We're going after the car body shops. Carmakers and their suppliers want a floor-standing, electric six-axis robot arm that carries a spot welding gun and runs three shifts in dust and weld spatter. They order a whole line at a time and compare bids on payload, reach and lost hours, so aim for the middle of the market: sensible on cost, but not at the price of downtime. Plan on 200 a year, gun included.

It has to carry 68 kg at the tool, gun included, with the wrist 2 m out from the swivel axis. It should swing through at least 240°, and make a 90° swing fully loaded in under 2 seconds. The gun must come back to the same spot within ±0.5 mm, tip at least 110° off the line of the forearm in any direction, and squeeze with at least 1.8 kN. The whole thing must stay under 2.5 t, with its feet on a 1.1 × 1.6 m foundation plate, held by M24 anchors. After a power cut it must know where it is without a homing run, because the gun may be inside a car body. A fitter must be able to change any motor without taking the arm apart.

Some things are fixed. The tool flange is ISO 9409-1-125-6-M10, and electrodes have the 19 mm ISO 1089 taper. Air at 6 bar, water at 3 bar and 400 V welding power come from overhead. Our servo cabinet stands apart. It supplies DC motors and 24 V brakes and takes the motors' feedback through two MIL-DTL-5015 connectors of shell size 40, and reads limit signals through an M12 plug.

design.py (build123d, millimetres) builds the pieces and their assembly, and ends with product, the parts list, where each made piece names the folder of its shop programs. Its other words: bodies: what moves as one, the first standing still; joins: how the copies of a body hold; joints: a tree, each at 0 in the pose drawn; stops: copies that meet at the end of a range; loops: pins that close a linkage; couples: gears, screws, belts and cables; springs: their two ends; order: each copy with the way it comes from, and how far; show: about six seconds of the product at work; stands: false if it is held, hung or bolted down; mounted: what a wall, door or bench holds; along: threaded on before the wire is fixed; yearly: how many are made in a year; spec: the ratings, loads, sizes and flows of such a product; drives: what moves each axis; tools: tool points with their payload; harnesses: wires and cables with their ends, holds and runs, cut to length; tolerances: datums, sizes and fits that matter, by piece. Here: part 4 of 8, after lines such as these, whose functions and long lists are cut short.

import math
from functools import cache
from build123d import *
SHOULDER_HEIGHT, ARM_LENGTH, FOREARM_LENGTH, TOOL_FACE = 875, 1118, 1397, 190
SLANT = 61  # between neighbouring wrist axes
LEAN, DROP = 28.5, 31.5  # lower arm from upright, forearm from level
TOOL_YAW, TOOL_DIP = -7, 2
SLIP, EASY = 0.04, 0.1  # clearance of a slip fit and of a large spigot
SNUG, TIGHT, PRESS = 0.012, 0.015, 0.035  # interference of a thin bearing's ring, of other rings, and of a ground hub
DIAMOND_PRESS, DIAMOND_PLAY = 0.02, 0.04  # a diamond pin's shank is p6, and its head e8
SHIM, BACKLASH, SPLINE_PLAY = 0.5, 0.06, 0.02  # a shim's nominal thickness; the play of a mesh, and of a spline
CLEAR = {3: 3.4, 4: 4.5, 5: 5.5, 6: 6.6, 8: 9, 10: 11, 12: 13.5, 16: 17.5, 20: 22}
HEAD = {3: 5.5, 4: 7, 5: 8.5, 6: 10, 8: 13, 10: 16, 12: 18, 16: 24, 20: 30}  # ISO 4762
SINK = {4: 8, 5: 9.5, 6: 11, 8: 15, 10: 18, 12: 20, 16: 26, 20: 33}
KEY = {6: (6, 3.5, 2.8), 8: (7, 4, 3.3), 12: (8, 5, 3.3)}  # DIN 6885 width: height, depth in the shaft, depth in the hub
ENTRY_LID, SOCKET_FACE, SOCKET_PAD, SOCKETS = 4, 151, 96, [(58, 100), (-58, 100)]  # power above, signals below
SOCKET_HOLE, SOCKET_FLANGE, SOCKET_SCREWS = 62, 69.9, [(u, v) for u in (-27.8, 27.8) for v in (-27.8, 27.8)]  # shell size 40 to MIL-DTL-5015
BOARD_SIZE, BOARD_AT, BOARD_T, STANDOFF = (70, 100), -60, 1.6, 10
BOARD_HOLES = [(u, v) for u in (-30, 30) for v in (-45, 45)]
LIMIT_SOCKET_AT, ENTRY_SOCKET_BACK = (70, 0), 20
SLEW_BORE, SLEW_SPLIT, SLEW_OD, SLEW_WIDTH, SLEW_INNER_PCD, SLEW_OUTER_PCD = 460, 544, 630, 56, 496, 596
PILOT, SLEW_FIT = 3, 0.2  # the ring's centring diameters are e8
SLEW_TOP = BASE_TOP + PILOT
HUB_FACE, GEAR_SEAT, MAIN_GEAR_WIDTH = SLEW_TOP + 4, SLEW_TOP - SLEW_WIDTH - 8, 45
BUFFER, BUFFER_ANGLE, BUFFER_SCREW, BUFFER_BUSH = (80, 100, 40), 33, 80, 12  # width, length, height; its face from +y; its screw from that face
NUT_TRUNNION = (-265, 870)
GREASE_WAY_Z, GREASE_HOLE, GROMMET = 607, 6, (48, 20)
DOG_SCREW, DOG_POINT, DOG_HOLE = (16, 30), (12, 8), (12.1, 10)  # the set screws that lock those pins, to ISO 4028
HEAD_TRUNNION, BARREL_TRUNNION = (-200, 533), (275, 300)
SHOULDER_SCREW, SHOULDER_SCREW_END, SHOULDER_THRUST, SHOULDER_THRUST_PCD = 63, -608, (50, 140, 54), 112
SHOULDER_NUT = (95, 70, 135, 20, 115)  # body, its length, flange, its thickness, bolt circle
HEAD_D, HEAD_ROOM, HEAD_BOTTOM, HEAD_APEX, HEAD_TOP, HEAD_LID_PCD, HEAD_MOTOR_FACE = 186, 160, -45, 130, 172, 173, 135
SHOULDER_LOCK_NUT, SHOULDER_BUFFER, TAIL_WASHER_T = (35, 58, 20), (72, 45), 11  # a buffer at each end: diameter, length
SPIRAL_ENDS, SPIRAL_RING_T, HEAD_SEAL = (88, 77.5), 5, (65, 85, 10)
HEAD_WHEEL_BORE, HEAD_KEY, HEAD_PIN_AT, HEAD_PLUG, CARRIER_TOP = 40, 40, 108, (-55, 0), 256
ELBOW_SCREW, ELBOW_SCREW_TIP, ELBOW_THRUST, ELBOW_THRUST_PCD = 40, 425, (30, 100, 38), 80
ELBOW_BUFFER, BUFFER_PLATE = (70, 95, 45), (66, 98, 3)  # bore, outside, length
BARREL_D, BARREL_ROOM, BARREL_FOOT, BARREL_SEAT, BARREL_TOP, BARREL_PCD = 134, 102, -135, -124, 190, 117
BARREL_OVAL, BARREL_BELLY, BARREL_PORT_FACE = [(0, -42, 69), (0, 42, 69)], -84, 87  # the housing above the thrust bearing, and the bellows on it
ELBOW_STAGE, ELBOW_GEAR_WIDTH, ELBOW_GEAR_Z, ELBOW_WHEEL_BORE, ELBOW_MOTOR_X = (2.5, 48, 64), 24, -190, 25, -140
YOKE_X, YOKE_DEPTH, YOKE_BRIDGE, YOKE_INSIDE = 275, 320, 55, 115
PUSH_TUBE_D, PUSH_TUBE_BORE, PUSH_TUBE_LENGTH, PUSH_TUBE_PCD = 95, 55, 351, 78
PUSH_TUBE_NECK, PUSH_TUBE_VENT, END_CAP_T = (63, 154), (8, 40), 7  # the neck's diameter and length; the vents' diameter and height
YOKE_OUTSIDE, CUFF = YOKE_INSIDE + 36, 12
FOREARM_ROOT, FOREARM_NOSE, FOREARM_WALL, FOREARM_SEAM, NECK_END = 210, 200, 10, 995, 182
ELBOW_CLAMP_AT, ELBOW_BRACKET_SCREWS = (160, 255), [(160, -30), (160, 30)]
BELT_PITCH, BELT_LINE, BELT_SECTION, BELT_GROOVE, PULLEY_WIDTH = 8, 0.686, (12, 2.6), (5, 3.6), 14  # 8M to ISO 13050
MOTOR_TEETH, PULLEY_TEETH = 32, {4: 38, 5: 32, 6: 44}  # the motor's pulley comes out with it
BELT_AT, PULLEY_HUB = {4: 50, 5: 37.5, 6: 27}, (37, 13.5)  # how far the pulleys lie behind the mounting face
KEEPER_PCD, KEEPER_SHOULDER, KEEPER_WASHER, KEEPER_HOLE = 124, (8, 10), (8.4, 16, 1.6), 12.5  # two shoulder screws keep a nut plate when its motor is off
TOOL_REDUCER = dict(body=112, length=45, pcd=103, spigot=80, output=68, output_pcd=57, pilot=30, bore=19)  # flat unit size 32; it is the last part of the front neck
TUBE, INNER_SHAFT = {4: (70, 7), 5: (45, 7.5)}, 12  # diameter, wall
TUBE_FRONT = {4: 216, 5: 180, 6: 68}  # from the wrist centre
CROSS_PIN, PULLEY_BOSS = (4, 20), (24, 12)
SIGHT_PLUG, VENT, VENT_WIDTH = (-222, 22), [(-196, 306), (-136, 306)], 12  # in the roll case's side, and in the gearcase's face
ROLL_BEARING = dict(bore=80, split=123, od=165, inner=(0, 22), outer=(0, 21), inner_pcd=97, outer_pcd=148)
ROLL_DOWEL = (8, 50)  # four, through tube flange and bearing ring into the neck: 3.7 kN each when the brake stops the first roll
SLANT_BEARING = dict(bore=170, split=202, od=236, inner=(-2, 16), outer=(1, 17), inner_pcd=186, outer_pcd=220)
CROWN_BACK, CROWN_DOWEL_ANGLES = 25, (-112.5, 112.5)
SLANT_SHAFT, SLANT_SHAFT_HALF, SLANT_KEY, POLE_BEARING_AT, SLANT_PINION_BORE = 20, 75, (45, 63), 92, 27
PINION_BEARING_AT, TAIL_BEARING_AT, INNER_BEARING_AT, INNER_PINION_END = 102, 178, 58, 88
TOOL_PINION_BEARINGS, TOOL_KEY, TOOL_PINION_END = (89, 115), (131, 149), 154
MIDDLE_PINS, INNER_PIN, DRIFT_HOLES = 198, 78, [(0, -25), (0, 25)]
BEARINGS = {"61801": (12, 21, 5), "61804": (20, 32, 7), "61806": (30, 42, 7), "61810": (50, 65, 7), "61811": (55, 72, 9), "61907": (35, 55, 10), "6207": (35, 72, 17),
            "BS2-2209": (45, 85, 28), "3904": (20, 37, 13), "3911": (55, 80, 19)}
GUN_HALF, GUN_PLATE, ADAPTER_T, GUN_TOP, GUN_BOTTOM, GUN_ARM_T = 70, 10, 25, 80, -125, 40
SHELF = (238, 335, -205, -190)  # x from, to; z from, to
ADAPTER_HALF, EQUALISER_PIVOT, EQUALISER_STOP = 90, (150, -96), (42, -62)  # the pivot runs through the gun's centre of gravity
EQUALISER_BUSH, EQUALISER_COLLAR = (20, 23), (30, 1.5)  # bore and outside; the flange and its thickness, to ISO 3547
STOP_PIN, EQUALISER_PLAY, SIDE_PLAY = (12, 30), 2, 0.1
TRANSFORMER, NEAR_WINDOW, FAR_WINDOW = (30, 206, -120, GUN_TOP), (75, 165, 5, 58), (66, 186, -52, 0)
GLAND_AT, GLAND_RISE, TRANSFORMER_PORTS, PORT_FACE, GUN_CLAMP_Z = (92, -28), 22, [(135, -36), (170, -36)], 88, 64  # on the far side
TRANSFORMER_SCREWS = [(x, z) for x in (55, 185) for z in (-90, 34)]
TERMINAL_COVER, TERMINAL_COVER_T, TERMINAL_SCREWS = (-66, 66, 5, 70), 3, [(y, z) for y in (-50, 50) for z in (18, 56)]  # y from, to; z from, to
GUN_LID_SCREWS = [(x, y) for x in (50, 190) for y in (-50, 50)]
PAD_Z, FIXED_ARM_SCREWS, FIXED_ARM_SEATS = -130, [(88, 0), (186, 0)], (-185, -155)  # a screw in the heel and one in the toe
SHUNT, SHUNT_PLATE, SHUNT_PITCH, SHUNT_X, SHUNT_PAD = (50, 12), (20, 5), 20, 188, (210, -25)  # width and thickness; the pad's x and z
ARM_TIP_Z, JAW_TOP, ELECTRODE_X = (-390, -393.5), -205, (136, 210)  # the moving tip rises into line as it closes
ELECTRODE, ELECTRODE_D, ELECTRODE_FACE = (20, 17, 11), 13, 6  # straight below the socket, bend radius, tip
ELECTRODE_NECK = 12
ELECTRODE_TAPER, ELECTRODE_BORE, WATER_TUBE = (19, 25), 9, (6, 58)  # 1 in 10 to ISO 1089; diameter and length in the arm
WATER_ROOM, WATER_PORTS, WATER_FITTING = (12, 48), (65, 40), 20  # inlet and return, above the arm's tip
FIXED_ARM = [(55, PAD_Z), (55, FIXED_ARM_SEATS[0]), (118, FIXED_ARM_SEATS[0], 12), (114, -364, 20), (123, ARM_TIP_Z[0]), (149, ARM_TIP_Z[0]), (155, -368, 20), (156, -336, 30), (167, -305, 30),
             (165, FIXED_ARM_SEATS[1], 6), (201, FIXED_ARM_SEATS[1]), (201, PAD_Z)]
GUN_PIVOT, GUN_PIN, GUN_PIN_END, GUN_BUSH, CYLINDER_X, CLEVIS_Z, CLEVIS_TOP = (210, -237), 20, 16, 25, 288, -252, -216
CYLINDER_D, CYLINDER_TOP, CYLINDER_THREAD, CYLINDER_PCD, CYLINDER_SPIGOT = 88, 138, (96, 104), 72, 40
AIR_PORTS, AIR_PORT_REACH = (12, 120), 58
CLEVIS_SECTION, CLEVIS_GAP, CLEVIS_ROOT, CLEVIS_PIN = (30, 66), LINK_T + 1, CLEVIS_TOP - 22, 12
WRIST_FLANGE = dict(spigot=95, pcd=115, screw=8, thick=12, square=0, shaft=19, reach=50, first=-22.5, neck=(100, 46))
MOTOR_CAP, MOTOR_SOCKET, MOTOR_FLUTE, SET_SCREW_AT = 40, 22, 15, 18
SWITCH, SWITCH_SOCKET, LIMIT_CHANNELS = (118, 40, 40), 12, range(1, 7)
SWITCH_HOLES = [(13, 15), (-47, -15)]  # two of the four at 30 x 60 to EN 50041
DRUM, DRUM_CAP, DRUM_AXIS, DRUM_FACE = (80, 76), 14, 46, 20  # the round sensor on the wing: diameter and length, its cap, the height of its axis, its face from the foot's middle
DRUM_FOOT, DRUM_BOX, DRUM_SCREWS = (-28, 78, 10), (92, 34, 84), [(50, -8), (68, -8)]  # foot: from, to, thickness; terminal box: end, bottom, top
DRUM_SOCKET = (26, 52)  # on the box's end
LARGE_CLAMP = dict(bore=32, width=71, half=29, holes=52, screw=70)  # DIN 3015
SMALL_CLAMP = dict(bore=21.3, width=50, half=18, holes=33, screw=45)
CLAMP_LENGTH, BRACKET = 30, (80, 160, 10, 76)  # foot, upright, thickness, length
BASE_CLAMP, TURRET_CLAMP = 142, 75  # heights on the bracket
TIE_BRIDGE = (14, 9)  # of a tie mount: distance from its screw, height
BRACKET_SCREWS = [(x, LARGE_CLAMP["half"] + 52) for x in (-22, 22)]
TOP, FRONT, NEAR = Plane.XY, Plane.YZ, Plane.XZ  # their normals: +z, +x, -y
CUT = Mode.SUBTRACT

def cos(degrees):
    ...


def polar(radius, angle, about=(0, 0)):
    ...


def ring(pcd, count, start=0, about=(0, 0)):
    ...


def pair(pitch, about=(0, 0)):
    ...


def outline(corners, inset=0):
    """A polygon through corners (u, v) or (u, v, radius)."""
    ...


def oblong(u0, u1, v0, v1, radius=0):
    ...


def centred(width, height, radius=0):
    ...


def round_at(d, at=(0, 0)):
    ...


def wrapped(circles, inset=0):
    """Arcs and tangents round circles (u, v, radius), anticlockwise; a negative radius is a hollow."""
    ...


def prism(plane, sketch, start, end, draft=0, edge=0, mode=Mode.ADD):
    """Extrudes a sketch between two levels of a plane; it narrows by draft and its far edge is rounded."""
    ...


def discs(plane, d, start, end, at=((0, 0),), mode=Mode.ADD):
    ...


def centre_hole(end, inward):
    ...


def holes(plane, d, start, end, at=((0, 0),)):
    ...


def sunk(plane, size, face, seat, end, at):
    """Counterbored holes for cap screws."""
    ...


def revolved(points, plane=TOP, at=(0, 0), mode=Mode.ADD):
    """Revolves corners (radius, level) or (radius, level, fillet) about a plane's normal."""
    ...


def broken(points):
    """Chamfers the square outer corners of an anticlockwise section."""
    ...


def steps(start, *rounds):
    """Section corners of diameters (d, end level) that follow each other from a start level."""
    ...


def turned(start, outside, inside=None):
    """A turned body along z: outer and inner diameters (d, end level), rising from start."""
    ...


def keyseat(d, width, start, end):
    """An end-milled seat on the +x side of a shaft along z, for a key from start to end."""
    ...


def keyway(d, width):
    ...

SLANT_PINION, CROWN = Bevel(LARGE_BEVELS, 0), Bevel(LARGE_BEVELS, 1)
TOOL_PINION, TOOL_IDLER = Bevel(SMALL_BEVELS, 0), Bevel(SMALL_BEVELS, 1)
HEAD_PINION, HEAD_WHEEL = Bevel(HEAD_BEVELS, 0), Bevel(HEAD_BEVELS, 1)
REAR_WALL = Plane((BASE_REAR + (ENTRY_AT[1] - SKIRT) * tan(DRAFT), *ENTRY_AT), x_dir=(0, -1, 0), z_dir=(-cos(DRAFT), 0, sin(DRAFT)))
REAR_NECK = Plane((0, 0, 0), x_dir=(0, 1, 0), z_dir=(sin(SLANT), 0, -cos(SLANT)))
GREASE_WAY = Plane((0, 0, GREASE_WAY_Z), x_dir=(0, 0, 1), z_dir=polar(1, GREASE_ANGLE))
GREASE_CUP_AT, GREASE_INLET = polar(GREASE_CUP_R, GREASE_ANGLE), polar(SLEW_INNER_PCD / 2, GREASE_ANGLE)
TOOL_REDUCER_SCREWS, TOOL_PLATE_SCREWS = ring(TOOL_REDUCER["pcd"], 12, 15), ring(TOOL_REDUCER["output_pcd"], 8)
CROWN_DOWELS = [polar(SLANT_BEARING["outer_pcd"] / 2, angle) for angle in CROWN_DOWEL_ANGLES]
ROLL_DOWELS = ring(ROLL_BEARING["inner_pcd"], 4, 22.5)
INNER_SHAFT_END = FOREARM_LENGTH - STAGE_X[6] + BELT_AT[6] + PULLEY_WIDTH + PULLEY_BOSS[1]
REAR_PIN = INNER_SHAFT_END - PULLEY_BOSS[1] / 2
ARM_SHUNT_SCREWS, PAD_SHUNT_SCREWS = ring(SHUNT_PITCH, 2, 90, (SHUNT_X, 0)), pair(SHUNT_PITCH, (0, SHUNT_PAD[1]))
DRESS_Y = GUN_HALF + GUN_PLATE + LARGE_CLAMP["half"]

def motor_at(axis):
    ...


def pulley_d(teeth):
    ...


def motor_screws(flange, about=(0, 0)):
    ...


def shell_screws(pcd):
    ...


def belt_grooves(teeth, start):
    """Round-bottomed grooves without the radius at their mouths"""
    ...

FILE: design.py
def make_inner_shaft():
    """It turns 80 times as fast as the tool."""
    with BuildPart() as shaft:
        discs(TOP, INNER_SHAFT, TUBE_FRONT[6], INNER_SHAFT_END)
        holes(FRONT, CROSS_PIN[0], -INNER_SHAFT, INNER_SHAFT, [(0, INNER_PIN), (0, REAR_PIN)])
    return shaft.part


def make_tube_flange():
    """Welded to the outer tube; its spigot centres the roll bearing and the neck, clamps the slant pinion's front bearing and holds its tail bearing."""
    start, back = PINION_BEARING_AT + BEARINGS["3911"][2], NECK_END + ROLL_BEARING["inner"][1]
    (_, outer, width), end = BEARINGS["61811"], TUBE_FRONT[4] + 30
    with BuildPart() as flange:
        turned(start, [(ROLL_BEARING["bore"] - SLIP, back), (112, TUBE_FRONT[4]), (82, end)],
               [(outer + 1, TAIL_BEARING_AT), (outer - TIGHT, TAIL_BEARING_AT + width), (66, TAIL_BEARING_AT + width + 2), (58, TUBE_FRONT[4]), (TUBE[4][0] + 0.3, end)])
        holes(TOP, CLEAR[6], back, TUBE_FRONT[4], ring(ROLL_BEARING["inner_pcd"], 8))
        holes(TOP, ROLL_DOWEL[0], back, TUBE_FRONT[4], ROLL_DOWELS)
    return flange.part


def make_slant_pinion():
    (journal, _, length), (_, outer, width), end = BEARINGS["3911"], BEARINGS["61804"], TUBE_FRONT[4] - 2
    with BuildPart() as gear:
        SLANT_PINION.build([(61, PINION_BEARING_AT - SHIM), (journal + TIGHT, PINION_BEARING_AT + length + 1), (journal - SLIP / 2, end)],
                           [(outer - TIGHT, INNER_BEARING_AT + width), (SLANT_PINION_BORE, TUBE_FRONT[5]), (TUBE[5][0] + 2 * EASY, end)])
        for plane in (FRONT, NEAR):
            holes(plane, 8, -30, 30, [(0, -MIDDLE_PINS)])
    return gear.part


def make_crown_gear():
    """Its flange is clamped between the slant bearing and the front shell, so no shaft or key carries the slanted roll."""
    heel, toe = (CROWN.point(0, CROWN.tip, distance) for distance in (CROWN.outer, CROWN.inner))
    face, rim = -SLANT_BEARING["outer"][1] - SHIM, (SLANT_BEARING["od"] - 1) / 2  # the two dowels locate it
    with BuildPart() as gear:
        revolved(broken([(74, -CROWN_BACK), (rim, -CROWN_BACK), (rim, face), (CROWN.outer, face), (CROWN.outer, heel.Z), (CROWN.inner, toe.Z), (CROWN.inner, -15)]))
        holes(TOP, CLEAR[5], face, -CROWN_BACK, shell_screws(SLANT_BEARING["outer_pcd"]))
        holes(TOP, 5, face, -CROWN_BACK, CROWN_DOWELS)
        CROWN.cut_gaps()
    return gear.part


def make_crown_shim():
    """Its thickness is picked to set the slanted roll's backlash."""
    with BuildPart() as shim:
        discs(TOP, SLANT_BEARING["od"] - 1, 0, SHIM)
        holes(TOP, SLANT_BEARING["split"] + 4, 0, SHIM)
        holes(TOP, CLEAR[5], 0, SHIM, shell_screws(SLANT_BEARING["outer_pcd"]))
    return shim.part


def make_inner_pinion():
    with BuildPart() as gear:
        TOOL_PINION.build([(24, INNER_BEARING_AT), (BEARINGS["61804"][0] + SNUG, INNER_PINION_END)], [(0, TUBE_FRONT[6] - 1), (INNER_SHAFT, INNER_PINION_END)])
        holes(FRONT, CROSS_PIN[0], -20, 20, [(0, -INNER_PIN)])
    return gear.part


def make_tool_pinion():
    bore, _, width = BEARINGS["61804"]
    first, clip = TOOL_PINION_BEARINGS[0], TOOL_PINION_BEARINGS[1] + width
    with BuildPart() as gear:
        TOOL_PINION.build([(24, first), (bore, clip), (CLIP_GROOVE, clip + 1.3), (bore, clip + 4), (TOOL_REDUCER["bore"] - SLIP / 2, TOOL_PINION_END)], [(0, TOOL_PINION_END)])  # groove to DIN 471
        keyseat(TOOL_REDUCER["bore"], 6, -TOOL_KEY[0], -TOOL_KEY[1])
        centre_hole(-TOOL_PINION_END, 1)
    return gear.part


def make_bearing_spacer():
    _, outer, width = BEARINGS["61804"]
    length = TOOL_PINION_BEARINGS[1] - TOOL_PINION_BEARINGS[0] - width
    with BuildPart() as spacer:
        turned(0, [(outer - EASY, length)], [(outer - 5, length)])
    return spacer.part


def make_bevel_idler():
    """Each of the two runs in a pole cover, so each mesh is set by its own shell."""
    journal, _, width = BEARINGS["61907"]
    with BuildPart() as gear:
        TOOL_IDLER.build([(40, POLE_BEARING_AT), (journal + TIGHT, POLE_BEARING_AT + width)], [(SLANT_SHAFT, POLE_BEARING_AT + width)])
        keyway(SLANT_SHAFT, 6)
    return gear.part


def make_slanted_shaft():
    """It is pressed into the lower idler and slides in the upper one."""
    collar = -TOOL_IDLER.front
    with BuildPart() as shaft:
        turned(-SLANT_SHAFT_HALF, [(SLANT_SHAFT + TIGHT, -collar), (26, collar - 1), (SLANT_SHAFT - SLIP, SLANT_SHAFT_HALF)])
        for s in (-1, 1):
            keyseat(SLANT_SHAFT, 6, *(s * z for z in SLANT_KEY))
        centre_hole(SLANT_SHAFT_HALF, -1)
    return shaft.part


# ======== Cable brackets and the limit board

def make_cable_bracket():
    foot, upright, thick, length = BRACKET
    back = LARGE_CLAMP["half"]
    with BuildPart() as bracket:
        prism(FRONT, outline([(back, 0), (back + foot, 0), (back + foot, thick), (back + thick, thick), (back + thick, upright), (back, upright)]), -length / 2, length / 2)
        holes(TOP, CLEAR[8], 0, thick, BRACKET_SCREWS)
        holes(NEAR, 6, -back, -back - thick, [at for z in (BASE_CLAMP, TURRET_CLAMP) for at in pair(LARGE_CLAMP["holes"], (0, z))])
    return bracket.part


def make_elbow_bracket():
    x, y = ELBOW_CLAMP_AT
    with BuildPart() as bracket:
        prism(TOP, oblong(x - 20, x + 20, -45, y + 28), 0, BRACKET[2])
        holes(TOP, CLEAR[8], 0, BRACKET[2], ELBOW_BRACKET_SCREWS)
        holes(TOP, 6, 0, BRACKET[2], ring(SMALL_CLAMP["holes"], 2, 90, ELBOW_CLAMP_AT))
    return bracket.part


def make_limit_board():
    with BuildPart() as board:
        prism(TOP, centred(*BOARD_SIZE), 0, BOARD_T)
        holes(TOP, 3.2, 0, BOARD_T, BOARD_HOLES)
    return board.part


# ======== Bought parts

def hexagon(across_flats):
    return outline(ring(across_flats / cos(30), 6))


@cache
def make_cap_screw(size, length):
    with BuildPart() as screw:
        turned(-length, [(size, 0), (HEAD[size], size)])
        prism(TOP, hexagon(0.8 * size), size, 0.45 * size, mode=CUT)
    return screw.part


def make_set_screw(size, length):
    with BuildPart() as screw:
        turned(-length, [(size, 0)])
        prism(TOP, hexagon(size / 2), 0, -size / 2, mode=CUT)
    return screw.part


def make_dog_screw():
    """Its shoulder lies on z = 0, and its dog points down."""
    (size, length), (dog, point) = DOG_SCREW, DOG_POINT
    with BuildPart() as screw:
        turned(-point, [(dog, 0), (size, length - point)])
        prism(TOP, hexagon(size / 2), length - point, length - point - size / 2, mode=CUT)
    return screw.part


def make_shoulder_bolt():
    d, length = KEEPER_SHOULDER
    with BuildPart() as screw:
        turned(-11, [(6, 0), (d, length), (13, length + 5.5)])
        prism(TOP, hexagon(4), length + 5.5, length + 2, mode=CUT)
    return screw.part


def make_dowel(d, length):
    with BuildPart() as pin:
        turned(0, [(d, length)])
    return pin.part


def make_diamond_pin(d, length):
    """Its upper half is relieved to two lands, which face along y."""
    with BuildPart() as pin:
        turned(0, [(d + DIAMOND_PRESS, length / 2), (d - DIAMOND_PLAY, length)])
        for s in (-1, 1):
            prism(TOP, outline([(s * 0.4 * d, 0), (s * 0.1 * d, -d / 2), (s * d, -d / 2), (s * d, d / 2), (s * 0.1 * d, d / 2)][::s]), length / 2, length, mode=CUT)
    return pin.part


def make_ring(bore, outside, width):
    with BuildPart() as plain:
        discs(TOP, outside, 0, width)
        holes(TOP, bore, 0, width)
    return plain.part


def make_key(width, length):
    """Along z from 0, with its underside on x = 0."""
    with BuildPart() as key:
        prism(TOP, oblong(0, KEY[width][0], -width / 2, width / 2), 0, length)
    return key.part


def make_lock_nut(thread, outside, width):
    with BuildPart() as nut:
        turned(0, [(outside, width)], [(thread, width)])
        with PolarLocations(outside / 2, 4):
            Box(4, 5, 3 * width, mode=CUT)
    return nut.part


def make_standoff():
    with BuildPart() as post:
        prism(TOP, hexagon(5.5), 0, STANDOFF)
        discs(TOP, 3, -ENTRY_LID, 0)
        holes(TOP, 3, STANDOFF, STANDOFF - 7)
    return post.part


def make_ball_bearing(size, outer):
    bore, outside, width = BEARINGS[size]
    with BuildPart() as part:
        race(bore, (bore + outside) / 2, outside, (0, width), width / 2, outer, vee=0.8)
    return part.part


def make_lip_seal(shaft, bore, width):
    inner, outer = shaft / 2, bore / 2
    with BuildPart() as seal:
        revolved([(inner, 1), (inner + 3, 1), (inner + 4, width - 3), (outer - 3, width - 3), (outer - 3, 0), (outer, 0), (outer, width), (inner + 1, width), (inner, 3)])
    return seal.part


def race(inside, split, outside, levels, middle, outer, vee=2):
    """One ring of a bearing whose rings interlock in a vee."""
    r = split / 2 + 0.15 * outer
    far = outside / 2 if outer else inside / 2
    revolved([(far, levels[0]), (r, levels[0]), (r, middle - 1.5 * vee), (r + vee, middle), (r, middle + 1.5 * vee), (r, levels[1]), (far, levels[1])])


def make_slewing_outer():
    low = SLEW_TOP - SLEW_WIDTH
    with BuildPart() as outer:
        race(SLEW_BORE, SLEW_SPLIT - SLEW_FIT, SLEW_OD - SLEW_FIT, (low, SLEW_TOP), low + SLEW_WIDTH / 2, True)
        sunk(TOP, 16, low, low + 17, SLEW_TOP, ring(SLEW_OUTER_PCD, 16))
    return outer.part

def make_slewing_inner():
    middle = SLEW_TOP - SLEW_WIDTH / 2
    with BuildPart() as inner:
        race(SLEW_BORE, SLEW_SPLIT - SLEW_FIT, SLEW_OD, (GEAR_SEAT, HUB_FACE), middle, False)
        holes(TOP, 16, GEAR_SEAT, HUB_FACE, ring(SLEW_INNER_PCD, 24))
        holes(TOP, GREASE_HOLE, HUB_FACE, middle - 3, [GREASE_INLET])
        holes(GREASE_WAY, 4, SLEW_INNER_PCD / 2, SLEW_OD / 2, [(middle - GREASE_WAY_Z, 0)])
    return inner.part


def make_crossed_roller_ring(bearing, which, size, counterbore=0, thread=False, dowelled=False):
    low, high = bearing[which]
    pcd = bearing[which + "_pcd"]
    with BuildPart() as part:
        race(bearing["bore"], bearing["split"], bearing["od"], (low, high), sum(bearing["outer"]) / 2, which == "outer")
        holes(TOP, size if thread else CLEAR[size], low, high, ring(pcd, 8))
        if counterbore:
            holes(TOP, SINK[size], high, high - counterbore, ring(pcd, 8))
        if dowelled:
            holes(TOP, ROLL_DOWEL[0], low, high, [(x, -y) for x, y in ROLL_DOWELS])
    return part.part


def make_screw_bearing(sizes, outer, pcd=0, size=0, count=0, counterbored=False):
    bore, outside, width = sizes
    with BuildPart() as part:
        race(bore, bore + 20, outside, (0, width), width / 2, outer)
        if outer:
            holes(TOP, CLEAR[size], 0, width, ring(pcd, count))
        if counterbored:
            holes(TOP, SINK[size], width, width - size - 1, ring(pcd, count))
    return part.part


def make_shoulder_screw():
    journal, _, width = SHOULDER_THRUST
    nut = HEAD_APEX + HEAD_WHEEL.front
    with BuildPart() as screw:
        turned(SHOULDER_SCREW_END, [(SHOULDER_SCREW, -width), (journal, -1), (HEAD_WHEEL_BORE, nut - 2), (SHOULDER_LOCK_NUT[0], nut + SHOULDER_LOCK_NUT[2] + 2)])
        holes(TOP, 16, SHOULDER_SCREW_END, SHOULDER_SCREW_END + 32)
        keyseat(HEAD_WHEEL_BORE, 12, HEAD_KEY, HEAD_KEY + 28)
    return screw.part


def make_elbow_screw():
    journal, _, width = ELBOW_THRUST
    with BuildPart() as screw:
        turned(ELBOW_GEAR_Z - 7, [(20, ELBOW_GEAR_Z + 1), (ELBOW_WHEEL_BORE, BARREL_SEAT - width + 2), (journal, BARREL_SEAT), (ELBOW_SCREW, ELBOW_SCREW_TIP)])
        keyseat(ELBOW_WHEEL_BORE, 8, ELBOW_GEAR_Z + 3, ELBOW_GEAR_Z + 25)
        holes(TOP, 16, ELBOW_SCREW_TIP, ELBOW_SCREW_TIP - 33)
        holes(TOP, BEARINGS["61806"][0], ELBOW_SCREW_TIP, ELBOW_SCREW_TIP - PILOT - 1)
    return screw.part


def nut_port(count):
    """A ball nut's grease port lies in its flange, between two screws."""
    return FRONT.rotated((0, 0, 180 + 180 / count))


def make_ball_nut(screw, sizes, size, count, pilot=0):
    """The flange stands on z = 0 and the body hangs below; it may go on above the flange as a pilot."""
    body, length, flange, thick, pcd = sizes
    with BuildPart() as nut:
        turned(-length, [(body, 0), (flange, thick), *([(body, thick + pilot)] if pilot else [])], [(screw + 0.2, thick + pilot)])
        holes(TOP, CLEAR[size], 0, thick, ring(pcd, count))
        holes(nut_port(count), 6, flange / 2, flange / 2 - 8, [(0, thick / 2)])
        holes(nut_port(count), 3, flange / 2, 0, [(0, thick / 2)])
    return nut.part


def make_flush_nipple():
    with BuildPart() as nipple:
        revolved([(0, -6), (3, -6), (3, 0), (4, 0), (4, 1.5), (2.5, 1.5), (0, -1)])
    return nipple.part


def make_spiral_cover(length, coils=8):
    with BuildPart() as cover:
        outside = [(SPIRAL_ENDS[0] - (SPIRAL_ENDS[0] - SPIRAL_ENDS[1]) * k / (coils - 1), length * (k + 1) / coils) for k in range(coils)]
        revolved(steps(0, *outside) + steps(0, *((d - 2.5, z) for d, z in outside))[::-1])
    return cover.part


def make_bellows(length, folds=15):
    """Its oval lower cuff is banded to the barrel; its round upper one is stretched by 3 % onto the push tube, and banded too."""
    (_, half, barrel), tube, top = BARREL_OVAL[1], 0.97 * PUSH_TUBE_D / 2, length - CUFF
    pleats = [(barrel + 2 - 13 * (k % 2), 2 + (top - 4) * k / (2 * folds)) for k in range(2 * folds + 1)]
    cuff = [(barrel - 4, 2), (barrel - 4, 0), (barrel, 0), (barrel, -CUFF), (barrel + 3, -CUFF), (barrel + 3, -3), (barrel + 2, -3)]
    wall = outline(cuff + pleats + [(r - 1.5, z) for r, z in pleats[::-1]]).face().moved(NEAR.offset(-half).location)
    with BuildPart() as flank:
        extrude(wall, 2 * half, dir=(0, -1, 0))
        revolve(wall, Axis((0, half, 0), (0, 0, 1)), 180)
    with BuildPart() as bellows:
        add([flank.part, flank.part.rotate(Axis.Z, 180)])
        prism(TOP, wrapped(BARREL_OVAL, -2), top - 2, top)
        revolved([(0, top), *steps(top, (PUSH_TUBE_D + 4, top + 3), (PUSH_TUBE_D + 6, length)), (0, length)])
        holes(TOP, 2 * tube, top - 2, length)
    return bellows.part


def armature(motor, gap=0):
    """Steps of a rotor from its tail: resolver, brake disc, commutator, winding and shaft."""
    d, long = motor["body"], motor["length"] - MOTOR_CAP
    rounds = [(14, -0.93), (0.7 * d, -0.9), (20, -0.8), (0.42 * d, -0.66), (0.6 * d, -0.14)]
    return [(across + 2 * gap, round(long * f) + (gap if k in (1, 4) else -gap)) for k, (across, f) in enumerate(rounds)]


def socket_plane(motor, which):
    """The mouth of a motor's power (0) or feedback (1) socket."""
    side, at = motor["sockets"][which]
    if side == "side":
        clock = motor.get("clock", 0)
        return Plane((*polar(motor["body"] / 2 + MOTOR_SOCKET, clock), -at), x_dir=(*polar(1, clock + 90), 0), z_dir=(*polar(1, clock), 0))
    return Plane((0, at, -motor["length"] - MOTOR_SOCKET), x_dir=(0, 1, 0), z_dir=(0, 0, -1))


def motor_sockets(motor, side):
    for which in (0, 1):
        if motor["sockets"][which][0] == side:
            discs(socket_plane(motor, which), 26, -MOTOR_SOCKET - 2, 0)


def motor_flutes(motor):
    """A body that is wider than its bolt circle has a flute that leads to each screw."""
    if "neck" in motor:
        for x, y in motor_screws(motor):
            prism(TOP, wrapped([(x, y, MOTOR_FLUTE / 2), (1.1 * x, 1.1 * y, MOTOR_FLUTE / 2 + 2)]), -motor["length"], -motor["thick"], mode=CUT)


def make_motor_frame(motor):
    d, end = motor["body"], MOTOR_CAP - motor["length"]
    with BuildPart() as frame:
        neck = [(d, -motor["neck"][1]), (motor["neck"][0], -motor["thick"])] if "neck" in motor else [(d, -motor["thick"])]
        turned(end, [(d, 0.8 * end), (d - 4, 0.78 * end), (d, 0.62 * end), (d - 4, 0.6 * end), *neck, (motor["spigot"] - SLIP, 3)])
        motor_flutes(motor)
        prism(TOP, centred(motor["square"], motor["square"], 12) if motor["square"] else round_at(motor["pcd"] + 19), -motor["thick"], 0)
        holes(TOP, CLEAR[motor["screw"]], -motor["thick"], 0, motor_screws(motor))
        motor_sockets(motor, "side")
        revolved([(0, end), *steps(end, *armature(motor, 1), (motor["shaft"] + 0.2, 3)), (0, 3)], mode=CUT)
    return frame.part


def make_motor_cap(motor):
    end = -motor["length"]
    with BuildPart() as cap:
        r, room = motor["body"] / 2, (motor["neck"][0] if "neck" in motor else motor["body"]) / 2 - 3
        revolved([(0, end), (r, end, 5), (r, end + MOTOR_CAP), (room, end + MOTOR_CAP), (room, end + 3), (0, end + 3)])
        motor_flutes(motor)
        motor_sockets(motor, "tail")
    return cap.part


def make_motor_rotor(motor):
    start, key = MOTOR_CAP - motor["length"] - 20, motor["key"]
    with BuildPart() as rotor:
        turned(start, [*armature(motor), (motor["shaft"], motor["reach"])])
        if key:
            prism(TOP, oblong(0, motor["shaft"] / 2 + KEY[key][0] - KEY[key][1], -key / 2, key / 2), 12, motor["reach"] - 3)
        else:
            holes(FRONT, 6, -20, 20, [(0, HEAD_MOTOR_FACE - HEAD_PIN_AT)])
    return rotor.part


def make_reducer_housing(r):
    with BuildPart() as case:
        turned(-r["depth"], [(r["body"], 0), (r["flange"], r["thick"]), (r["body"], r["face"] - 1)], [(r["shaft"] + 0.3, 2), (r["output"] + 8.3, 12.2), (r["output"] + 0.3, r["face"] - 1)])
        holes(TOP, CLEAR[r["screw"]], 0, r["thick"], ring(r["pcd"], r["screws"]))
    return case.part


def make_reducer_output(r):
    with BuildPart() as output:
        turned(2.2, [(r["output"] + 8, 12), (r["output"], r["face"])], [(r["shaft"] + 0.3, r["face"])])
        holes(TOP, r["output_screw"], r["face"], r["face"] - 2 * r["output_screw"], ring(r["output_pcd"], 8))
    return output.part


def make_reducer_input(r):
    with BuildPart() as shaft:
        turned(-r["tail"], [(r["hub"], -r["depth"] - 0.2), (r["shaft"], r["face"] + 1)], [(r["bore"], r["face"] + 1)])
        holes(TOP, 4, -r["tail"], 6 - r["tail"], ring(r["hub_pcd"], 6))
    return shaft.part


def make_tool_reducer_housing():
    r, end = TOOL_REDUCER, TOOL_REDUCER["length"] - 2
    with BuildPart() as case:
        turned(-PILOT, [(r["spigot"] - SLIP, 0), (r["body"], end)], [(29, 4), (60.3, 16.2), (32.3, 24), (r["output"] + 8.3, 34.2), (r["output"] + 0.3, end)])
        sunk(TOP, 4, end, end - 4.5, 0, TOOL_REDUCER_SCREWS)
    return case.part


def make_tool_reducer_output():
    r = TOOL_REDUCER
    with BuildPart() as output:
        turned(24.2, [(r["output"] + 8, 34), (r["output"], r["length"])], [(32.3, 32), (r["pilot"], r["length"])])
        holes(TOP, 8, r["length"], r["length"] - 13, TOOL_PLATE_SCREWS)
    return output.part


def make_tool_reducer_input():
    with BuildPart() as hub:
        turned(4.2, [(60, 16), (32, 30)], [(TOOL_REDUCER["bore"], 30)])
        keyway(TOOL_REDUCER["bore"], 6)
    return hub.part


def make_motor_pulley():
    (hub, length), d = PULLEY_HUB, pulley_d(MOTOR_TEETH)
    with BuildPart() as pulley:
        turned(-length, [(hub, -1.5), (d + 7, 0), (d, PULLEY_WIDTH), (d + 7, PULLEY_WIDTH + 1.5)], [(WRIST_FLANGE["shaft"], PULLEY_WIDTH + 1.5)])
        keyway(WRIST_FLANGE["shaft"], 6)
        holes(NEAR, 6, 0, hub, [(0, -length / 2)])
        belt_grooves(MOTOR_TEETH, 0)
    return pulley.part


def make_belt(axis):
    """Only its back is drawn"""
    wheels = [(0, 0, pulley_d(PULLEY_TEETH[axis]) / 2), (*motor_at(axis), pulley_d(MOTOR_TEETH) / 2)]
    with BuildPart() as belt:
        prism(FRONT, wrapped(wheels, -BELT_SECTION[1]), -1, -1 - BELT_SECTION[0])
        prism(FRONT, wrapped(wheels), 0, -PULLEY_WIDTH, mode=CUT)
    return belt.part


def make_limit_switch():
    """It stands on z = 0; the head at its +x end can be turned to face five ways, and the other end has an M12 socket."""
    long, wide, high = SWITCH
    with BuildPart() as switch:
        prism(TOP, centred(long, wide, 4), 0, high, edge=3)
        discs(FRONT, 12, -long / 2 - SWITCH_SOCKET, -long / 2, [(0, high / 2)])
        for x, y in ((x, s * y) for x, y in SWITCH_HOLES for s in (-1, 1)):
            prism(TOP, oblong(x - 5, x + 5, 2 * y / 3, 2 * y, 4), 10, high, mode=CUT)
            holes(TOP, CLEAR[5], 0, 10, [(x, y)])
    return switch.part


def make_wing_sensor():
    """A drum on a foot, facing -y, with a terminal box and an M12 socket toward +x."""
    (d, length), (heel, toe, thick), (end, bottom, top) = DRUM, DRUM_FOOT, DRUM_BOX
    with BuildPart() as sensor:
        prism(TOP, oblong(heel, toe, -18, 20, 5), 0, thick)
        holes(NEAR, d + 2, DRUM_FACE - DRUM_CAP, DRUM_FACE, [(0, DRUM_AXIS)])
        prism(NEAR, round_at(d, (0, DRUM_AXIS)), DRUM_FACE - DRUM_CAP, DRUM_FACE - length, edge=6)
        prism(FRONT, oblong(2, 50, bottom, top, 10), 0, end, edge=6)
        discs(FRONT, 12, end, end + SWITCH_SOCKET, [DRUM_SOCKET])
        holes(TOP, CLEAR[5], 0, thick, DRUM_SCREWS)
    return sensor.part


def make_wing_sensor_cap():
    with BuildPart() as cap:
        prism(NEAR, round_at(DRUM[0], (0, DRUM_AXIS)), DRUM_FACE - DRUM_CAP, DRUM_FACE, edge=5)
    return cap.part


def make_clamp_half(clamp):
    """The bundle runs along y; the half stands on its split face."""
    with BuildPart() as half:
        prism(TOP, centred(clamp["width"], CLAMP_LENGTH, 4), 0, clamp["half"])
        holes(NEAR, clamp["bore"], -CLAMP_LENGTH, CLAMP_LENGTH)
        holes(TOP, CLEAR[6], 0, clamp["half"], pair(clamp["holes"]))
    return half.part


def make_tie_mount():
    """The bundle runs along x, over the screw and the bridge."""
    at, high = TIE_BRIDGE
    with BuildPart() as mount:
        prism(NEAR, outline([(-6, 0), (at + 7, 0), (at + 7, high, 1), (at - 7, high, 1), (at - 7, 3), (-6, 3)]), -6, 6)
        prism(NEAR, oblong(at - 4, at + 4, 2.5, high - 2.5), -6, 6, mode=CUT)
        holes(TOP, CLEAR[4], 0, 3)
    return mount.part


def make_entry_socket():
    with BuildPart() as socket:
        turned(-ENTRY_SOCKET_BACK, [(SOCKET_HOLE - 2, 0), (61, 8), (63.5, 24)], [(0, 8), (56, 24)])
        prism(TOP, centred(SOCKET_FLANGE, SOCKET_FLANGE, 5), 0, 4)
        holes(TOP, CLEAR[4], 0, 4, SOCKET_SCREWS)
        discs(TOP, 2.4, 8, 20, ring(45, 18) + ring(30, 12) + ring(15, 6))  # not all the contacts
    return socket.part


def make_limit_socket():
    with BuildPart() as socket:
        turned(-10, [(16, 0), (12, 16)], [(0, 8), (8, 16)])
        prism(TOP, hexagon(19), 0, 4)
    return socket.part


def make_nut(thread, across_flats, high):
    with BuildPart() as nut:
        prism(TOP, hexagon(across_flats), 0, high)
        holes(TOP, thread, 0, high)
    return nut.part


def make_water_fitting():
    with BuildPart() as fitting:
        turned(-7, [(10, 0), (13, WATER_FITTING)])
        prism(TOP, hexagon(14), 0, 8)
        holes(TOP, 6, -7, WATER_FITTING)
        holes(TOP, 8, 4, WATER_FITTING)
    return fitting.part


def electrode_bend(d, start, angle, mode=Mode.ADD):
    """A round that runs down from a level and through an angle of the electrode's bend."""
    straight, radius, _ = ELECTRODE
    discs(TOP, d, start, -straight, mode=mode)
    revolve(round_at(d).moved(Pos(0, 0, -straight)).faces(), Axis((radius, 0, -straight), (0, -1, 0)), angle, mode=mode)


def make_electrode():
    (straight, radius, tip), (d, length), r = ELECTRODE, ELECTRODE_TAPER, ELECTRODE_D / 2
    with BuildPart() as electrode:
        revolved([(0, length), ((d - length / 10) / 2, length), (d / 2, 0), (r, -ELECTRODE_NECK), (0, -ELECTRODE_NECK)])
        electrode_bend(ELECTRODE_D, -ELECTRODE_NECK, 90)
        revolved([(0, radius), (r, radius), (ELECTRODE_FACE / 2, radius + tip - 0.15), (0, radius + tip)], FRONT, (0, -straight - radius))
        electrode_bend(ELECTRODE_BORE, length, 85, CUT)
    return electrode.part


def make_water_tube():
    with BuildPart() as tube:
        electrode_bend(WATER_TUBE[0] + PRESS, WATER_TUBE[1], 72)
        electrode_bend(WATER_TUBE[0] - 1, WATER_TUBE[1], 72, CUT)
    return tube.part


def make_flanged_bush():
    (bore, outside), (flange, thick) = EQUALISER_BUSH, EQUALISER_COLLAR
    with BuildPart() as bush:
        revolved([*steps(-thick, (flange, 0), (outside + PRESS, GUN_PLATE)), *steps(-thick, (bore, GUN_PLATE))[::-1]])
    return bush.part


def make_clevis_pin():
    grip = CLEVIS_SECTION[1] + 0.3
    with BuildPart() as pin:
        turned(-grip - 4, [(CLEVIS_PIN - SLIP, -grip - 1.15), (9, -grip), (CLEVIS_PIN - SLIP, 0), (17, 3)])
    return pin.part


def make_e_clip():
    with BuildPart() as clip:
        add(make_ring(9, 18.5, 1.1))
        prism(TOP, oblong(0, 10, -3.8, 3.8), 0, 1.1, mode=CUT)
    return clip.part


def make_grease_cup():
    with BuildPart() as cup:
        revolved([(0, -14), (5, -14), (5, 0), (22, 0), (36, 14, 6), (36, 78, 28), (0, 78)])
    return cup.part


def make_grease_nipple():
    with BuildPart() as nipple:
        revolved([(0, -5.5), (3, -5.5), (3, 4), (2.4, 6), (3.25, 8, 1), (2.2, 10), (0, 10)])
        prism(TOP, hexagon(7), 0, 3)
    return nipple.part


def make_buffer():
    wide, long, high = BUFFER
    with BuildPart() as buffer:
        prism(TOP, oblong(-wide / 2, wide / 2, 0, long, 4), 0, high)
        sunk(TOP, 10, high, BUFFER_BUSH, 0, [(0, BUFFER_SCREW)])
    return buffer.part


def make_elbow_buffer():
    """It stands round the nut's body, and its bead grips the barrel. It takes 410 J in 13.5 mm, and the brake 460 J on the way."""
    bore, outside, length = ELBOW_BUFFER
    with BuildPart() as buffer:
        turned(0, [(outside, 5), (BARREL_ROOM + 1, 8), (outside, length)], [(bore, length)])
    return buffer.part


def make_end_cap():
    with BuildPart() as cap:
        turned(-END_CAP_T, [(PUSH_TUBE_BORE + 0.3, 0)], [(PUSH_TUBE_BORE - 5, -2), (0, 0)])
    return cap.part


def make_breather(thread, across_flats, high):
    """Its taper thread seals without a seat; the filter in its head is left out"""
    with BuildPart() as breather:
        turned(-9, [(thread, 2), (across_flats - 1, high)], [(0.7 * thread, high - 2), (0, high)])
        prism(TOP, hexagon(across_flats), 2, 7)
        holes(TOP, 0.7 * thread, 2, 7)
        for plane in (FRONT, NEAR):
            holes(plane, 0.4 * thread, -across_flats, across_flats, [(0, (high + 5) / 2)])
    return breather.part


def make_vent_filter():
    with BuildPart() as felt:
        with BuildSketch():
            SlotCenterToCenter(math.dist(*VENT), VENT_WIDTH + 1)
        extrude(amount=-10)
    return felt.part


def make_transformer():
    x0, x1, z0, z1 = TRANSFORMER
    with BuildPart() as transformer:
        prism(NEAR, oblong(x0, x1, z0, z1, 8), -GUN_HALF, GUN_HALF)
        prism(TOP, oblong(FIXED_ARM[0][0], FIXED_ARM[-1][0], -30, 30), z0 + 8, PAD_Z)
        prism(FRONT, oblong(-30, 30, SHUNT_PAD[1] - 15, SHUNT_PAD[1] + 15), x1, SHUNT_PAD[0])
        prism(FRONT, oblong(*TERMINAL_COVER, 5), x1, x1 + TERMINAL_COVER_T, edge=1)
        for at in TERMINAL_SCREWS:
            prism(FRONT, round_at(12, at), x1 + TERMINAL_COVER_T, x1 + TERMINAL_COVER_T + 4, edge=2)
        for s in (-1, 1):
            holes(NEAR, 8, s * GUN_HALF, s * (GUN_HALF - 18), TRANSFORMER_SCREWS)
        holes(TOP, 8, z1, z1 - 18, GUN_LID_SCREWS)
        holes(TOP, 12, PAD_Z, PAD_Z + 24, FIXED_ARM_SCREWS)
        holes(FRONT, 8, SHUNT_PAD[0], SHUNT_PAD[0] - 21, PAD_SHUNT_SCREWS)
        discs(NEAR, 40, -GUN_HALF, -DRESS_Y - 20, [GLAND_AT])  # elbow gland of the supply lead
        discs(TOP, 34, GLAND_AT[1], GLAND_AT[1] + GLAND_RISE, [(GLAND_AT[0], DRESS_Y)])
        discs(NEAR, 18, -GUN_HALF, -PORT_FACE, TRANSFORMER_PORTS)
        holes(NEAR, 10, -PORT_FACE, 9 - PORT_FACE, TRANSFORMER_PORTS)
        holes(NEAR, 7, -PORT_FACE, 45, TRANSFORMER_PORTS)  # the water way through the secondary
        holes(FRONT, 6, *(x for x, _ in TRANSFORMER_PORTS), [(-40, TRANSFORMER_PORTS[0][1])])
    return transformer.part


def air_port(level, room):
    """A push-in port, and its way to one side of the piston."""
    discs(FRONT, 16, 44, AIR_PORT_REACH, [(0, level)])
    holes(FRONT, 8, 20, AIR_PORT_REACH, [(0, level)])
    holes(TOP, 6, level, room, [(24, 0)])


def make_cylinder_body():
    with BuildPart() as body:
        turned(-5, [(CYLINDER_SPIGOT, 0), (94, 24), (CYLINDER_D, CYLINDER_THREAD[1])], [(25.2, 24), (80.2, CYLINDER_THREAD[1])])
        holes(TOP, 8, 0, 18, ring(CYLINDER_PCD, 4, 45))
        air_port(AIR_PORTS[0], 25)
    return body.part


def make_cylinder_cap():
    with BuildPart() as cap:
        turned(CYLINDER_THREAD[0], [(94, CYLINDER_TOP)], [(CYLINDER_D, CYLINDER_THREAD[1]), (0, CYLINDER_TOP)])
        air_port(AIR_PORTS[1], CYLINDER_THREAD[1])
    return cap.part


def make_cylinder_rod():
    end = CLEVIS_TOP - SHELF[3]
    with BuildPart() as rod:
        turned(CLEVIS_ROOT - SHELF[3], [(12, end), (25, 38), (80, 98)])
    return rod.part


def make_shunt():
    """Its foils bend flatwise as the arm swings"""
    (wide, t), (x, z), toe = SHUNT, SHUNT_PAD, SHUNT_X - SHUNT_PLATE[0] / 2
    with BuildPart() as shunt:
        prism(NEAR, outline([(toe, JAW_TOP), (x + t, JAW_TOP, 2 * t), (x + t, z + 15), (x, z + 15), (x, JAW_TOP + t, t), (toe, JAW_TOP + t)]), -wide / 2, wide / 2)
        holes(TOP, CLEAR[8], JAW_TOP, JAW_TOP + t, ARM_SHUNT_SCREWS)
        holes(FRONT, CLEAR[8], x, x + t, PAD_SHUNT_SCREWS)
    return shunt.part


# ======== Catalogue units: taper roller bearing 30216 and circlip DIN 471 20 x 1.2

TAPER_BORE = 80  # bore
TAPER_OD = 140  # outside diameter
TAPER_T = 28.25  # width in all, back to back
TAPER_B = 26  # width of the inner ring
TAPER_CW = 22  # width of the outer ring
TAPER_RI = 2.5  # inner ring: corner radius at the back, smallest
TAPER_RO = 2.0  # outer ring: corner radius at the back, smallest
TAPER_ROLLER = 14.1  # roller diameter, middle
TAPER_N = 21  # rollers
TAPER_ANGLE = 15.996  # outer raceway from the axis
TAPER_LEAN = 14.195  # roller axis from the shaft's axis
TAPER_APEX = -202.961  # height where the cones meet
TAPER_S = 224.28  # from there to the roller's middle


def make_taper_outer_ring():
    slope = math.tan(math.radians(TAPER_ANGLE))
    with BuildPart() as ring:
        Cylinder(TAPER_OD / 2, TAPER_CW, align=(Align.CENTER, Align.CENTER, Align.MIN))
        fillet(ring.edges().filter_by(GeomType.CIRCLE).sort_by(Axis.Z)[0], TAPER_RO)
        Cone(0.04 - TAPER_APEX * slope, 0.04 + (TAPER_CW - TAPER_APEX) * slope, TAPER_CW, align=(Align.CENTER, Align.CENTER, Align.MIN), mode=Mode.SUBTRACT)
    return ring.part


def make_taper_inner_ring():
    half = math.radians(TAPER_ANGLE - TAPER_LEAN)  # the roller's own taper
    slope = math.tan(math.radians(TAPER_LEAN) - half)
    long = 0.68 * TAPER_B
    low, high = TAPER_T - 0.87 * TAPER_B, TAPER_T - 0.19 * TAPER_B  # the raceway lies between two ribs
    r_low, r_high = (low - TAPER_APEX) * slope + 0.05, (high - TAPER_APEX) * slope + 0.05
    cage = (TAPER_BORE + TAPER_OD) / 4 + 0.2 * TAPER_ROLLER
    flare = 0.41 * TAPER_B * math.tan(math.radians(TAPER_LEAN))
    with BuildPart() as ring:
        with Locations((0, 0, (low + high) / 2)):
            Cone(cage - flare, cage + flare, 0.82 * TAPER_B)
            Cone(cage - flare - 0.12 * TAPER_ROLLER, cage + flare - 0.12 * TAPER_ROLLER, 0.82 * TAPER_B, mode=Mode.SUBTRACT)
        with Locations(*[Rot(0, 0, 360 * k / TAPER_N) * Pos(0, 0, TAPER_APEX) * Rot(0, TAPER_LEAN, 0) * Pos(0, 0, TAPER_S) for k in range(TAPER_N)]):
            Cone((TAPER_S - long / 2) * math.tan(half), (TAPER_S + long / 2) * math.tan(half), long)
        with BuildSketch(Plane.XZ):
            Polygon((TAPER_BORE / 2, TAPER_T - TAPER_B), (r_low + 0.12 * TAPER_ROLLER, TAPER_T - TAPER_B), (r_low + 0.12 * TAPER_ROLLER, low), (r_low, low), (r_high, high),
                    (r_high + 0.35 * TAPER_ROLLER, high), (r_high + 0.35 * TAPER_ROLLER, TAPER_T), (TAPER_BORE / 2, TAPER_T), align=None)
        revolve(axis=Axis.Z)
        fillet(ring.edges().filter_by(GeomType.CIRCLE).group_by(Axis.Z)[-1].sort_by(SortBy.RADIUS)[0], TAPER_RI)
    return ring.part


CLIP_T = 1.2  # ring thickness
CLIP_LUG = 4  # height of the lugs, across the ring
CLIP_B = 2.6  # ring's width opposite the gap
CLIP_HOLE = 2  # plier holes
CLIP_WIDE = 4  # width of a lug, along the ring
CLIP_GROOVE = 19  # groove diameter
CLIP_GAP = 3.6  # gap between the lugs, fitted


def make_clip_ring():
    inner = CLIP_GROOVE / 2  # it sits on the groove's floor
    across = CLIP_GAP / 2 + CLIP_WIDE / 2  # from the middle to a plier hole
    with BuildPart() as ring:
        with BuildSketch() as flat:
            with Locations((0, 0.2 * CLIP_B)):
                Circle(inner + 0.8 * CLIP_B)  # off centre: the ring thins towards its lugs
            with Locations((-across, -0.6 * inner), (across, -0.6 * inner)):
                Rectangle(CLIP_WIDE, inner + CLIP_LUG, align=(Align.CENTER, Align.MAX))
            Circle(inner + CLIP_LUG, mode=Mode.INTERSECT)
            Circle(inner, mode=Mode.SUBTRACT)
            Rectangle(CLIP_GAP, inner + 2 * CLIP_LUG, align=(Align.CENTER, Align.MAX), mode=Mode.SUBTRACT)
            fillet(flat.vertices(), 0.15 * CLIP_B)
            down = math.sqrt((inner + CLIP_LUG - CLIP_HOLE) ** 2 - across**2)
            with Locations((-across, -down), (across, -down)):
                Circle(CLIP_HOLE / 2, mode=Mode.SUBTRACT)  # for the pliers
        extrude(amount=CLIP_T)
    return ring.part


# ======== Where the links stand

def spot(frame, x=0, y=0, z=0):
    return (frame * Pos(x, y, z)).position


def way(frame, x=0, y=0, z=1):
    return (spot(frame, x, y, z) - frame.position).normalized()


def on(frame, plane, level, at=(0, 0), flip=False, spin=0):
    """A place on a plane of a frame, with z along the plane's normal or, flipped, against it."""
    return frame * plane.location * Pos(*at, level) * Rot(180 * flip, 0, 0) * Rot(0, 0, spin)


def meshed(place, teeth, mate, mate_teeth):
    """Turns a gear about its axis until its teeth lie in the gaps of its mate."""
    def bearing(one, other):
        seen = spot(one.inverse() * other, z=-50)
        return math.degrees(math.atan2(seen.Y, seen.X))
    return place * Rot(0, 0, bearing(place, mate) + (180 + mate_teeth * bearing(mate, place)) / teeth)


def strut(origin, foot, head):
    """The frame of a screw drive, with z from its foot to its head."""
    return Location(origin, (0, math.degrees(math.atan2(head.X - foot.X, head.Z - foot.Z)), 0))


def shoulder_span(lean):
    return (spot(Location((0, 0, SHOULDER_HEIGHT), (0, lean, 0)), HEAD_TRUNNION[0], 0, HEAD_TRUNNION[1]) - NUT_PIVOT).length


def elbow_span(angle):
    return math.dist(polar(YOKE_X, -angle, (0, ARM_LENGTH)), BARREL_TRUNNION)


FLOOR, UP, ACROSS = Location(), Vector(0, 0, 1), Vector(0, 1, 0)
ENTRY = REAR_WALL.location
ARM = Location((0, 0, SHOULDER_HEIGHT), (0, LEAN, 0))
FOREARM = Location(spot(ARM, z=ARM_LENGTH), (0, DROP, 0))
NUT_PIVOT, HEAD_PIVOT = Vector(NUT_TRUNNION[0], 0, NUT_TRUNNION[1]), spot(ARM, HEAD_TRUNNION[0], 0, HEAD_TRUNNION[1])
BARREL_PIVOT, YOKE_PIVOT = spot(ARM, BARREL_TRUNNION[0], 0, BARREL_TRUNNION[1]), spot(FOREARM, YOKE_X)
GEAR_HEAD, CARRIER = (strut(at, NUT_PIVOT, HEAD_PIVOT) for at in (HEAD_PIVOT, NUT_PIVOT))
BARREL, YOKE = (strut(at, BARREL_PIVOT, YOKE_PIVOT) for at in (BARREL_PIVOT, YOKE_PIVOT))
SPIRAL_LENGTH = shoulder_span(LEAN) - SHOULDER_THRUST[2] - CARRIER_TOP - SHOULDER_NUT[3]

TAIL_LENGTH = CARRIER_TOP - SHOULDER_NUT[1] - shoulder_span(LEAN) - SHOULDER_SCREW_END + TAIL_WASHER_T - 2
BELLOWS_LENGTH = elbow_span(DROP - LEAN) - YOKE_DEPTH - BARREL_TOP
EQUALISER_SWING = math.degrees(EQUALISER_PLAY / (EQUALISER_PIVOT[0] - EQUALISER_STOP[0]))

WRIST_CENTRE, AXIS_4 = spot(FOREARM, FOREARM_LENGTH), way(FOREARM, 1, 0, 0)
GUN = Pos(WRIST_CENTRE) * Rot(0, 0, TOOL_YAW) * Rot(0, TOOL_DIP, 0) * Pos(TOOL_FACE, 0, 0)
AXIS_6 = way(GUN, 1, 0, 0)
BETWEEN = (AXIS_4 + AXIS_6) * (cos(SLANT) / (1 + AXIS_4.dot(AXIS_6)))
AXIS_5 = BETWEEN + AXIS_4.cross(AXIS_6).normalized() * math.sqrt(1 - BETWEEN.dot(BETWEEN))
REAR_SHELL, FRONT_SHELL = (Plane(WRIST_CENTRE, x_dir=neck - AXIS_5 * neck.dot(AXIS_5), z_dir=AXIS_5).location for neck in (-AXIS_4, AXIS_6))

# Each wrist gear is turned to mesh with the one before it, and takes its tube and hub along
TOOL_PLATE = on(GUN, FRONT, -TOOL_FACE)
TOOL_GEAR, CROWN_GEAR = on(TOOL_PLATE, TOP, 0, flip=True), on(FRONT_SHELL, TOP, 0, flip=True)
UPPER_IDLER = meshed(CROWN_GEAR, TOOL_IDLER.teeth, TOOL_GEAR, TOOL_PINION.teeth)
LOWER_IDLER = on(UPPER_IDLER, TOP, 0, flip=True)
NECK = on(REAR_SHELL, REAR_NECK, 0, flip=True)
SHAFT = {4: NECK, 5: meshed(NECK, SLANT_PINION.teeth, CROWN_GEAR, CROWN.teeth), 6: meshed(NECK, TOOL_PINION.teeth, LOWER_IDLER, TOOL_IDLER.teeth)}
TUBES = {axis: on(place, TOP, 0, flip=True) for axis, place in SHAFT.items()}


# ======== The copies, in the order of assembly
# Screws are class 10.9 and set with thread locker; plugs take thread sealant. Gear cases are closed on liquid gasket:
# the shoulder head and the elbow's gear cover hold oil, the swivel case and the wrist are packed with grease, and the belts run dry.
# Oil goes in at the breather until it shows at the level plug, with that screw upright.

PLACES, BODIES, JOINS, JOINTS, COUPLES, MOTORS, CLAMPS, CLOSING, EARTHS, LIMITS = {}, {"base": []}, [], [], [], {}, {}, {}, {}, []


def put(piece, body, *places, **joins):
    """Books copies of a piece on a body; press="Base-1" joins them to that copy."""
    known = PLACES.setdefault(piece, [])
    names = [f"{piece}-{len(known) + k + 1}" for k in range(len(places))]
    known += places
    BODIES.setdefault(body, []).extend(names)
    JOINS.extend([name, other, how] for name in names for how, other in joins.items() if other)
    return names


def place_of(copy):
    piece, _, number = copy.rpartition("-")
    return PLACES[piece][int(number) - 1]


def go(copies, side=None, travel=0):
    """A step; side is the way they come from, or 1 and -1 for their own z."""
    if side is None:
        return {"put": copies}
    return {"put": copies, "from": way(place_of(copies[0])) * side if isinstance(side, int) else side, "travel": travel}


def group(name, bench, side, travel):
    return [{"group": name, "steps": bench}, go(["@" + name], side, travel)]


def screws(size, length, body, frame, plane, level, points, flip=False):
    return go(put(f"Screw M{size}x{length}", body, *(on(frame, plane, level, p, flip) for p in points)), 1, length + 1)


def from_aside(piece, body, frame, points, travel, across=1, before=()):
    """Screws or washers round a neck or in a flute, which are brought in sideways and then set onto their holes."""
    return [{"put": put(piece, body, frame * Pos(*p)), "path": [way(frame) * travel, way(frame, across * p[0], p[1], 0) * 70, *before]} for p in points]


def dowels(d, length, body, frame, plane, face, points, into, flip=False):
    return go(put(f"Dowel {d}x{length}", body, *(on(frame, plane, face, p, flip) * Pos(0, 0, -length / 2) for p in points), press=into), 1, length)


def locators(d, length, body, frame, plane, face, points, into, flip=False):
    """A dowel and a diamond pin, for blind holes that can't be reamed together; the pin is relieved toward the dowel."""
    (u0, v0), (u1, v1) = points
    spin = math.degrees(math.atan2(v0 - v1 if flip else v1 - v0, u1 - u0))
    dowel, diamond = (on(frame, plane, face, p, flip, spin) * Pos(0, 0, -length / 2) for p in points)
    return go(put(f"Dowel {d}x{length}", body, dowel, press=into) + put(f"Diamond pin {d}x{length}", body, diamond, press=into), 1, length)


def key(width, length, body, frame, shaft_d, start, shaft=None, out=0):
    """A key goes into its seat from the side, after coming a way along the shaft if that lies in a bore."""
    copies = put(f"Key {width}x{length}", body, frame * Pos(shaft_d / 2 - KEY[width][1], 0, start), press=shaft)
    return {"put": copies, "path": [way(frame, 1, 0, 0) * 6, way(frame) * out]} if out else go(copies, way(frame, 1, 0, 0), 12)


def set_screw(body, place):
    return go(put("Set screw M6x8", body, place * Pos(0, 0, 8)), 1, 15)
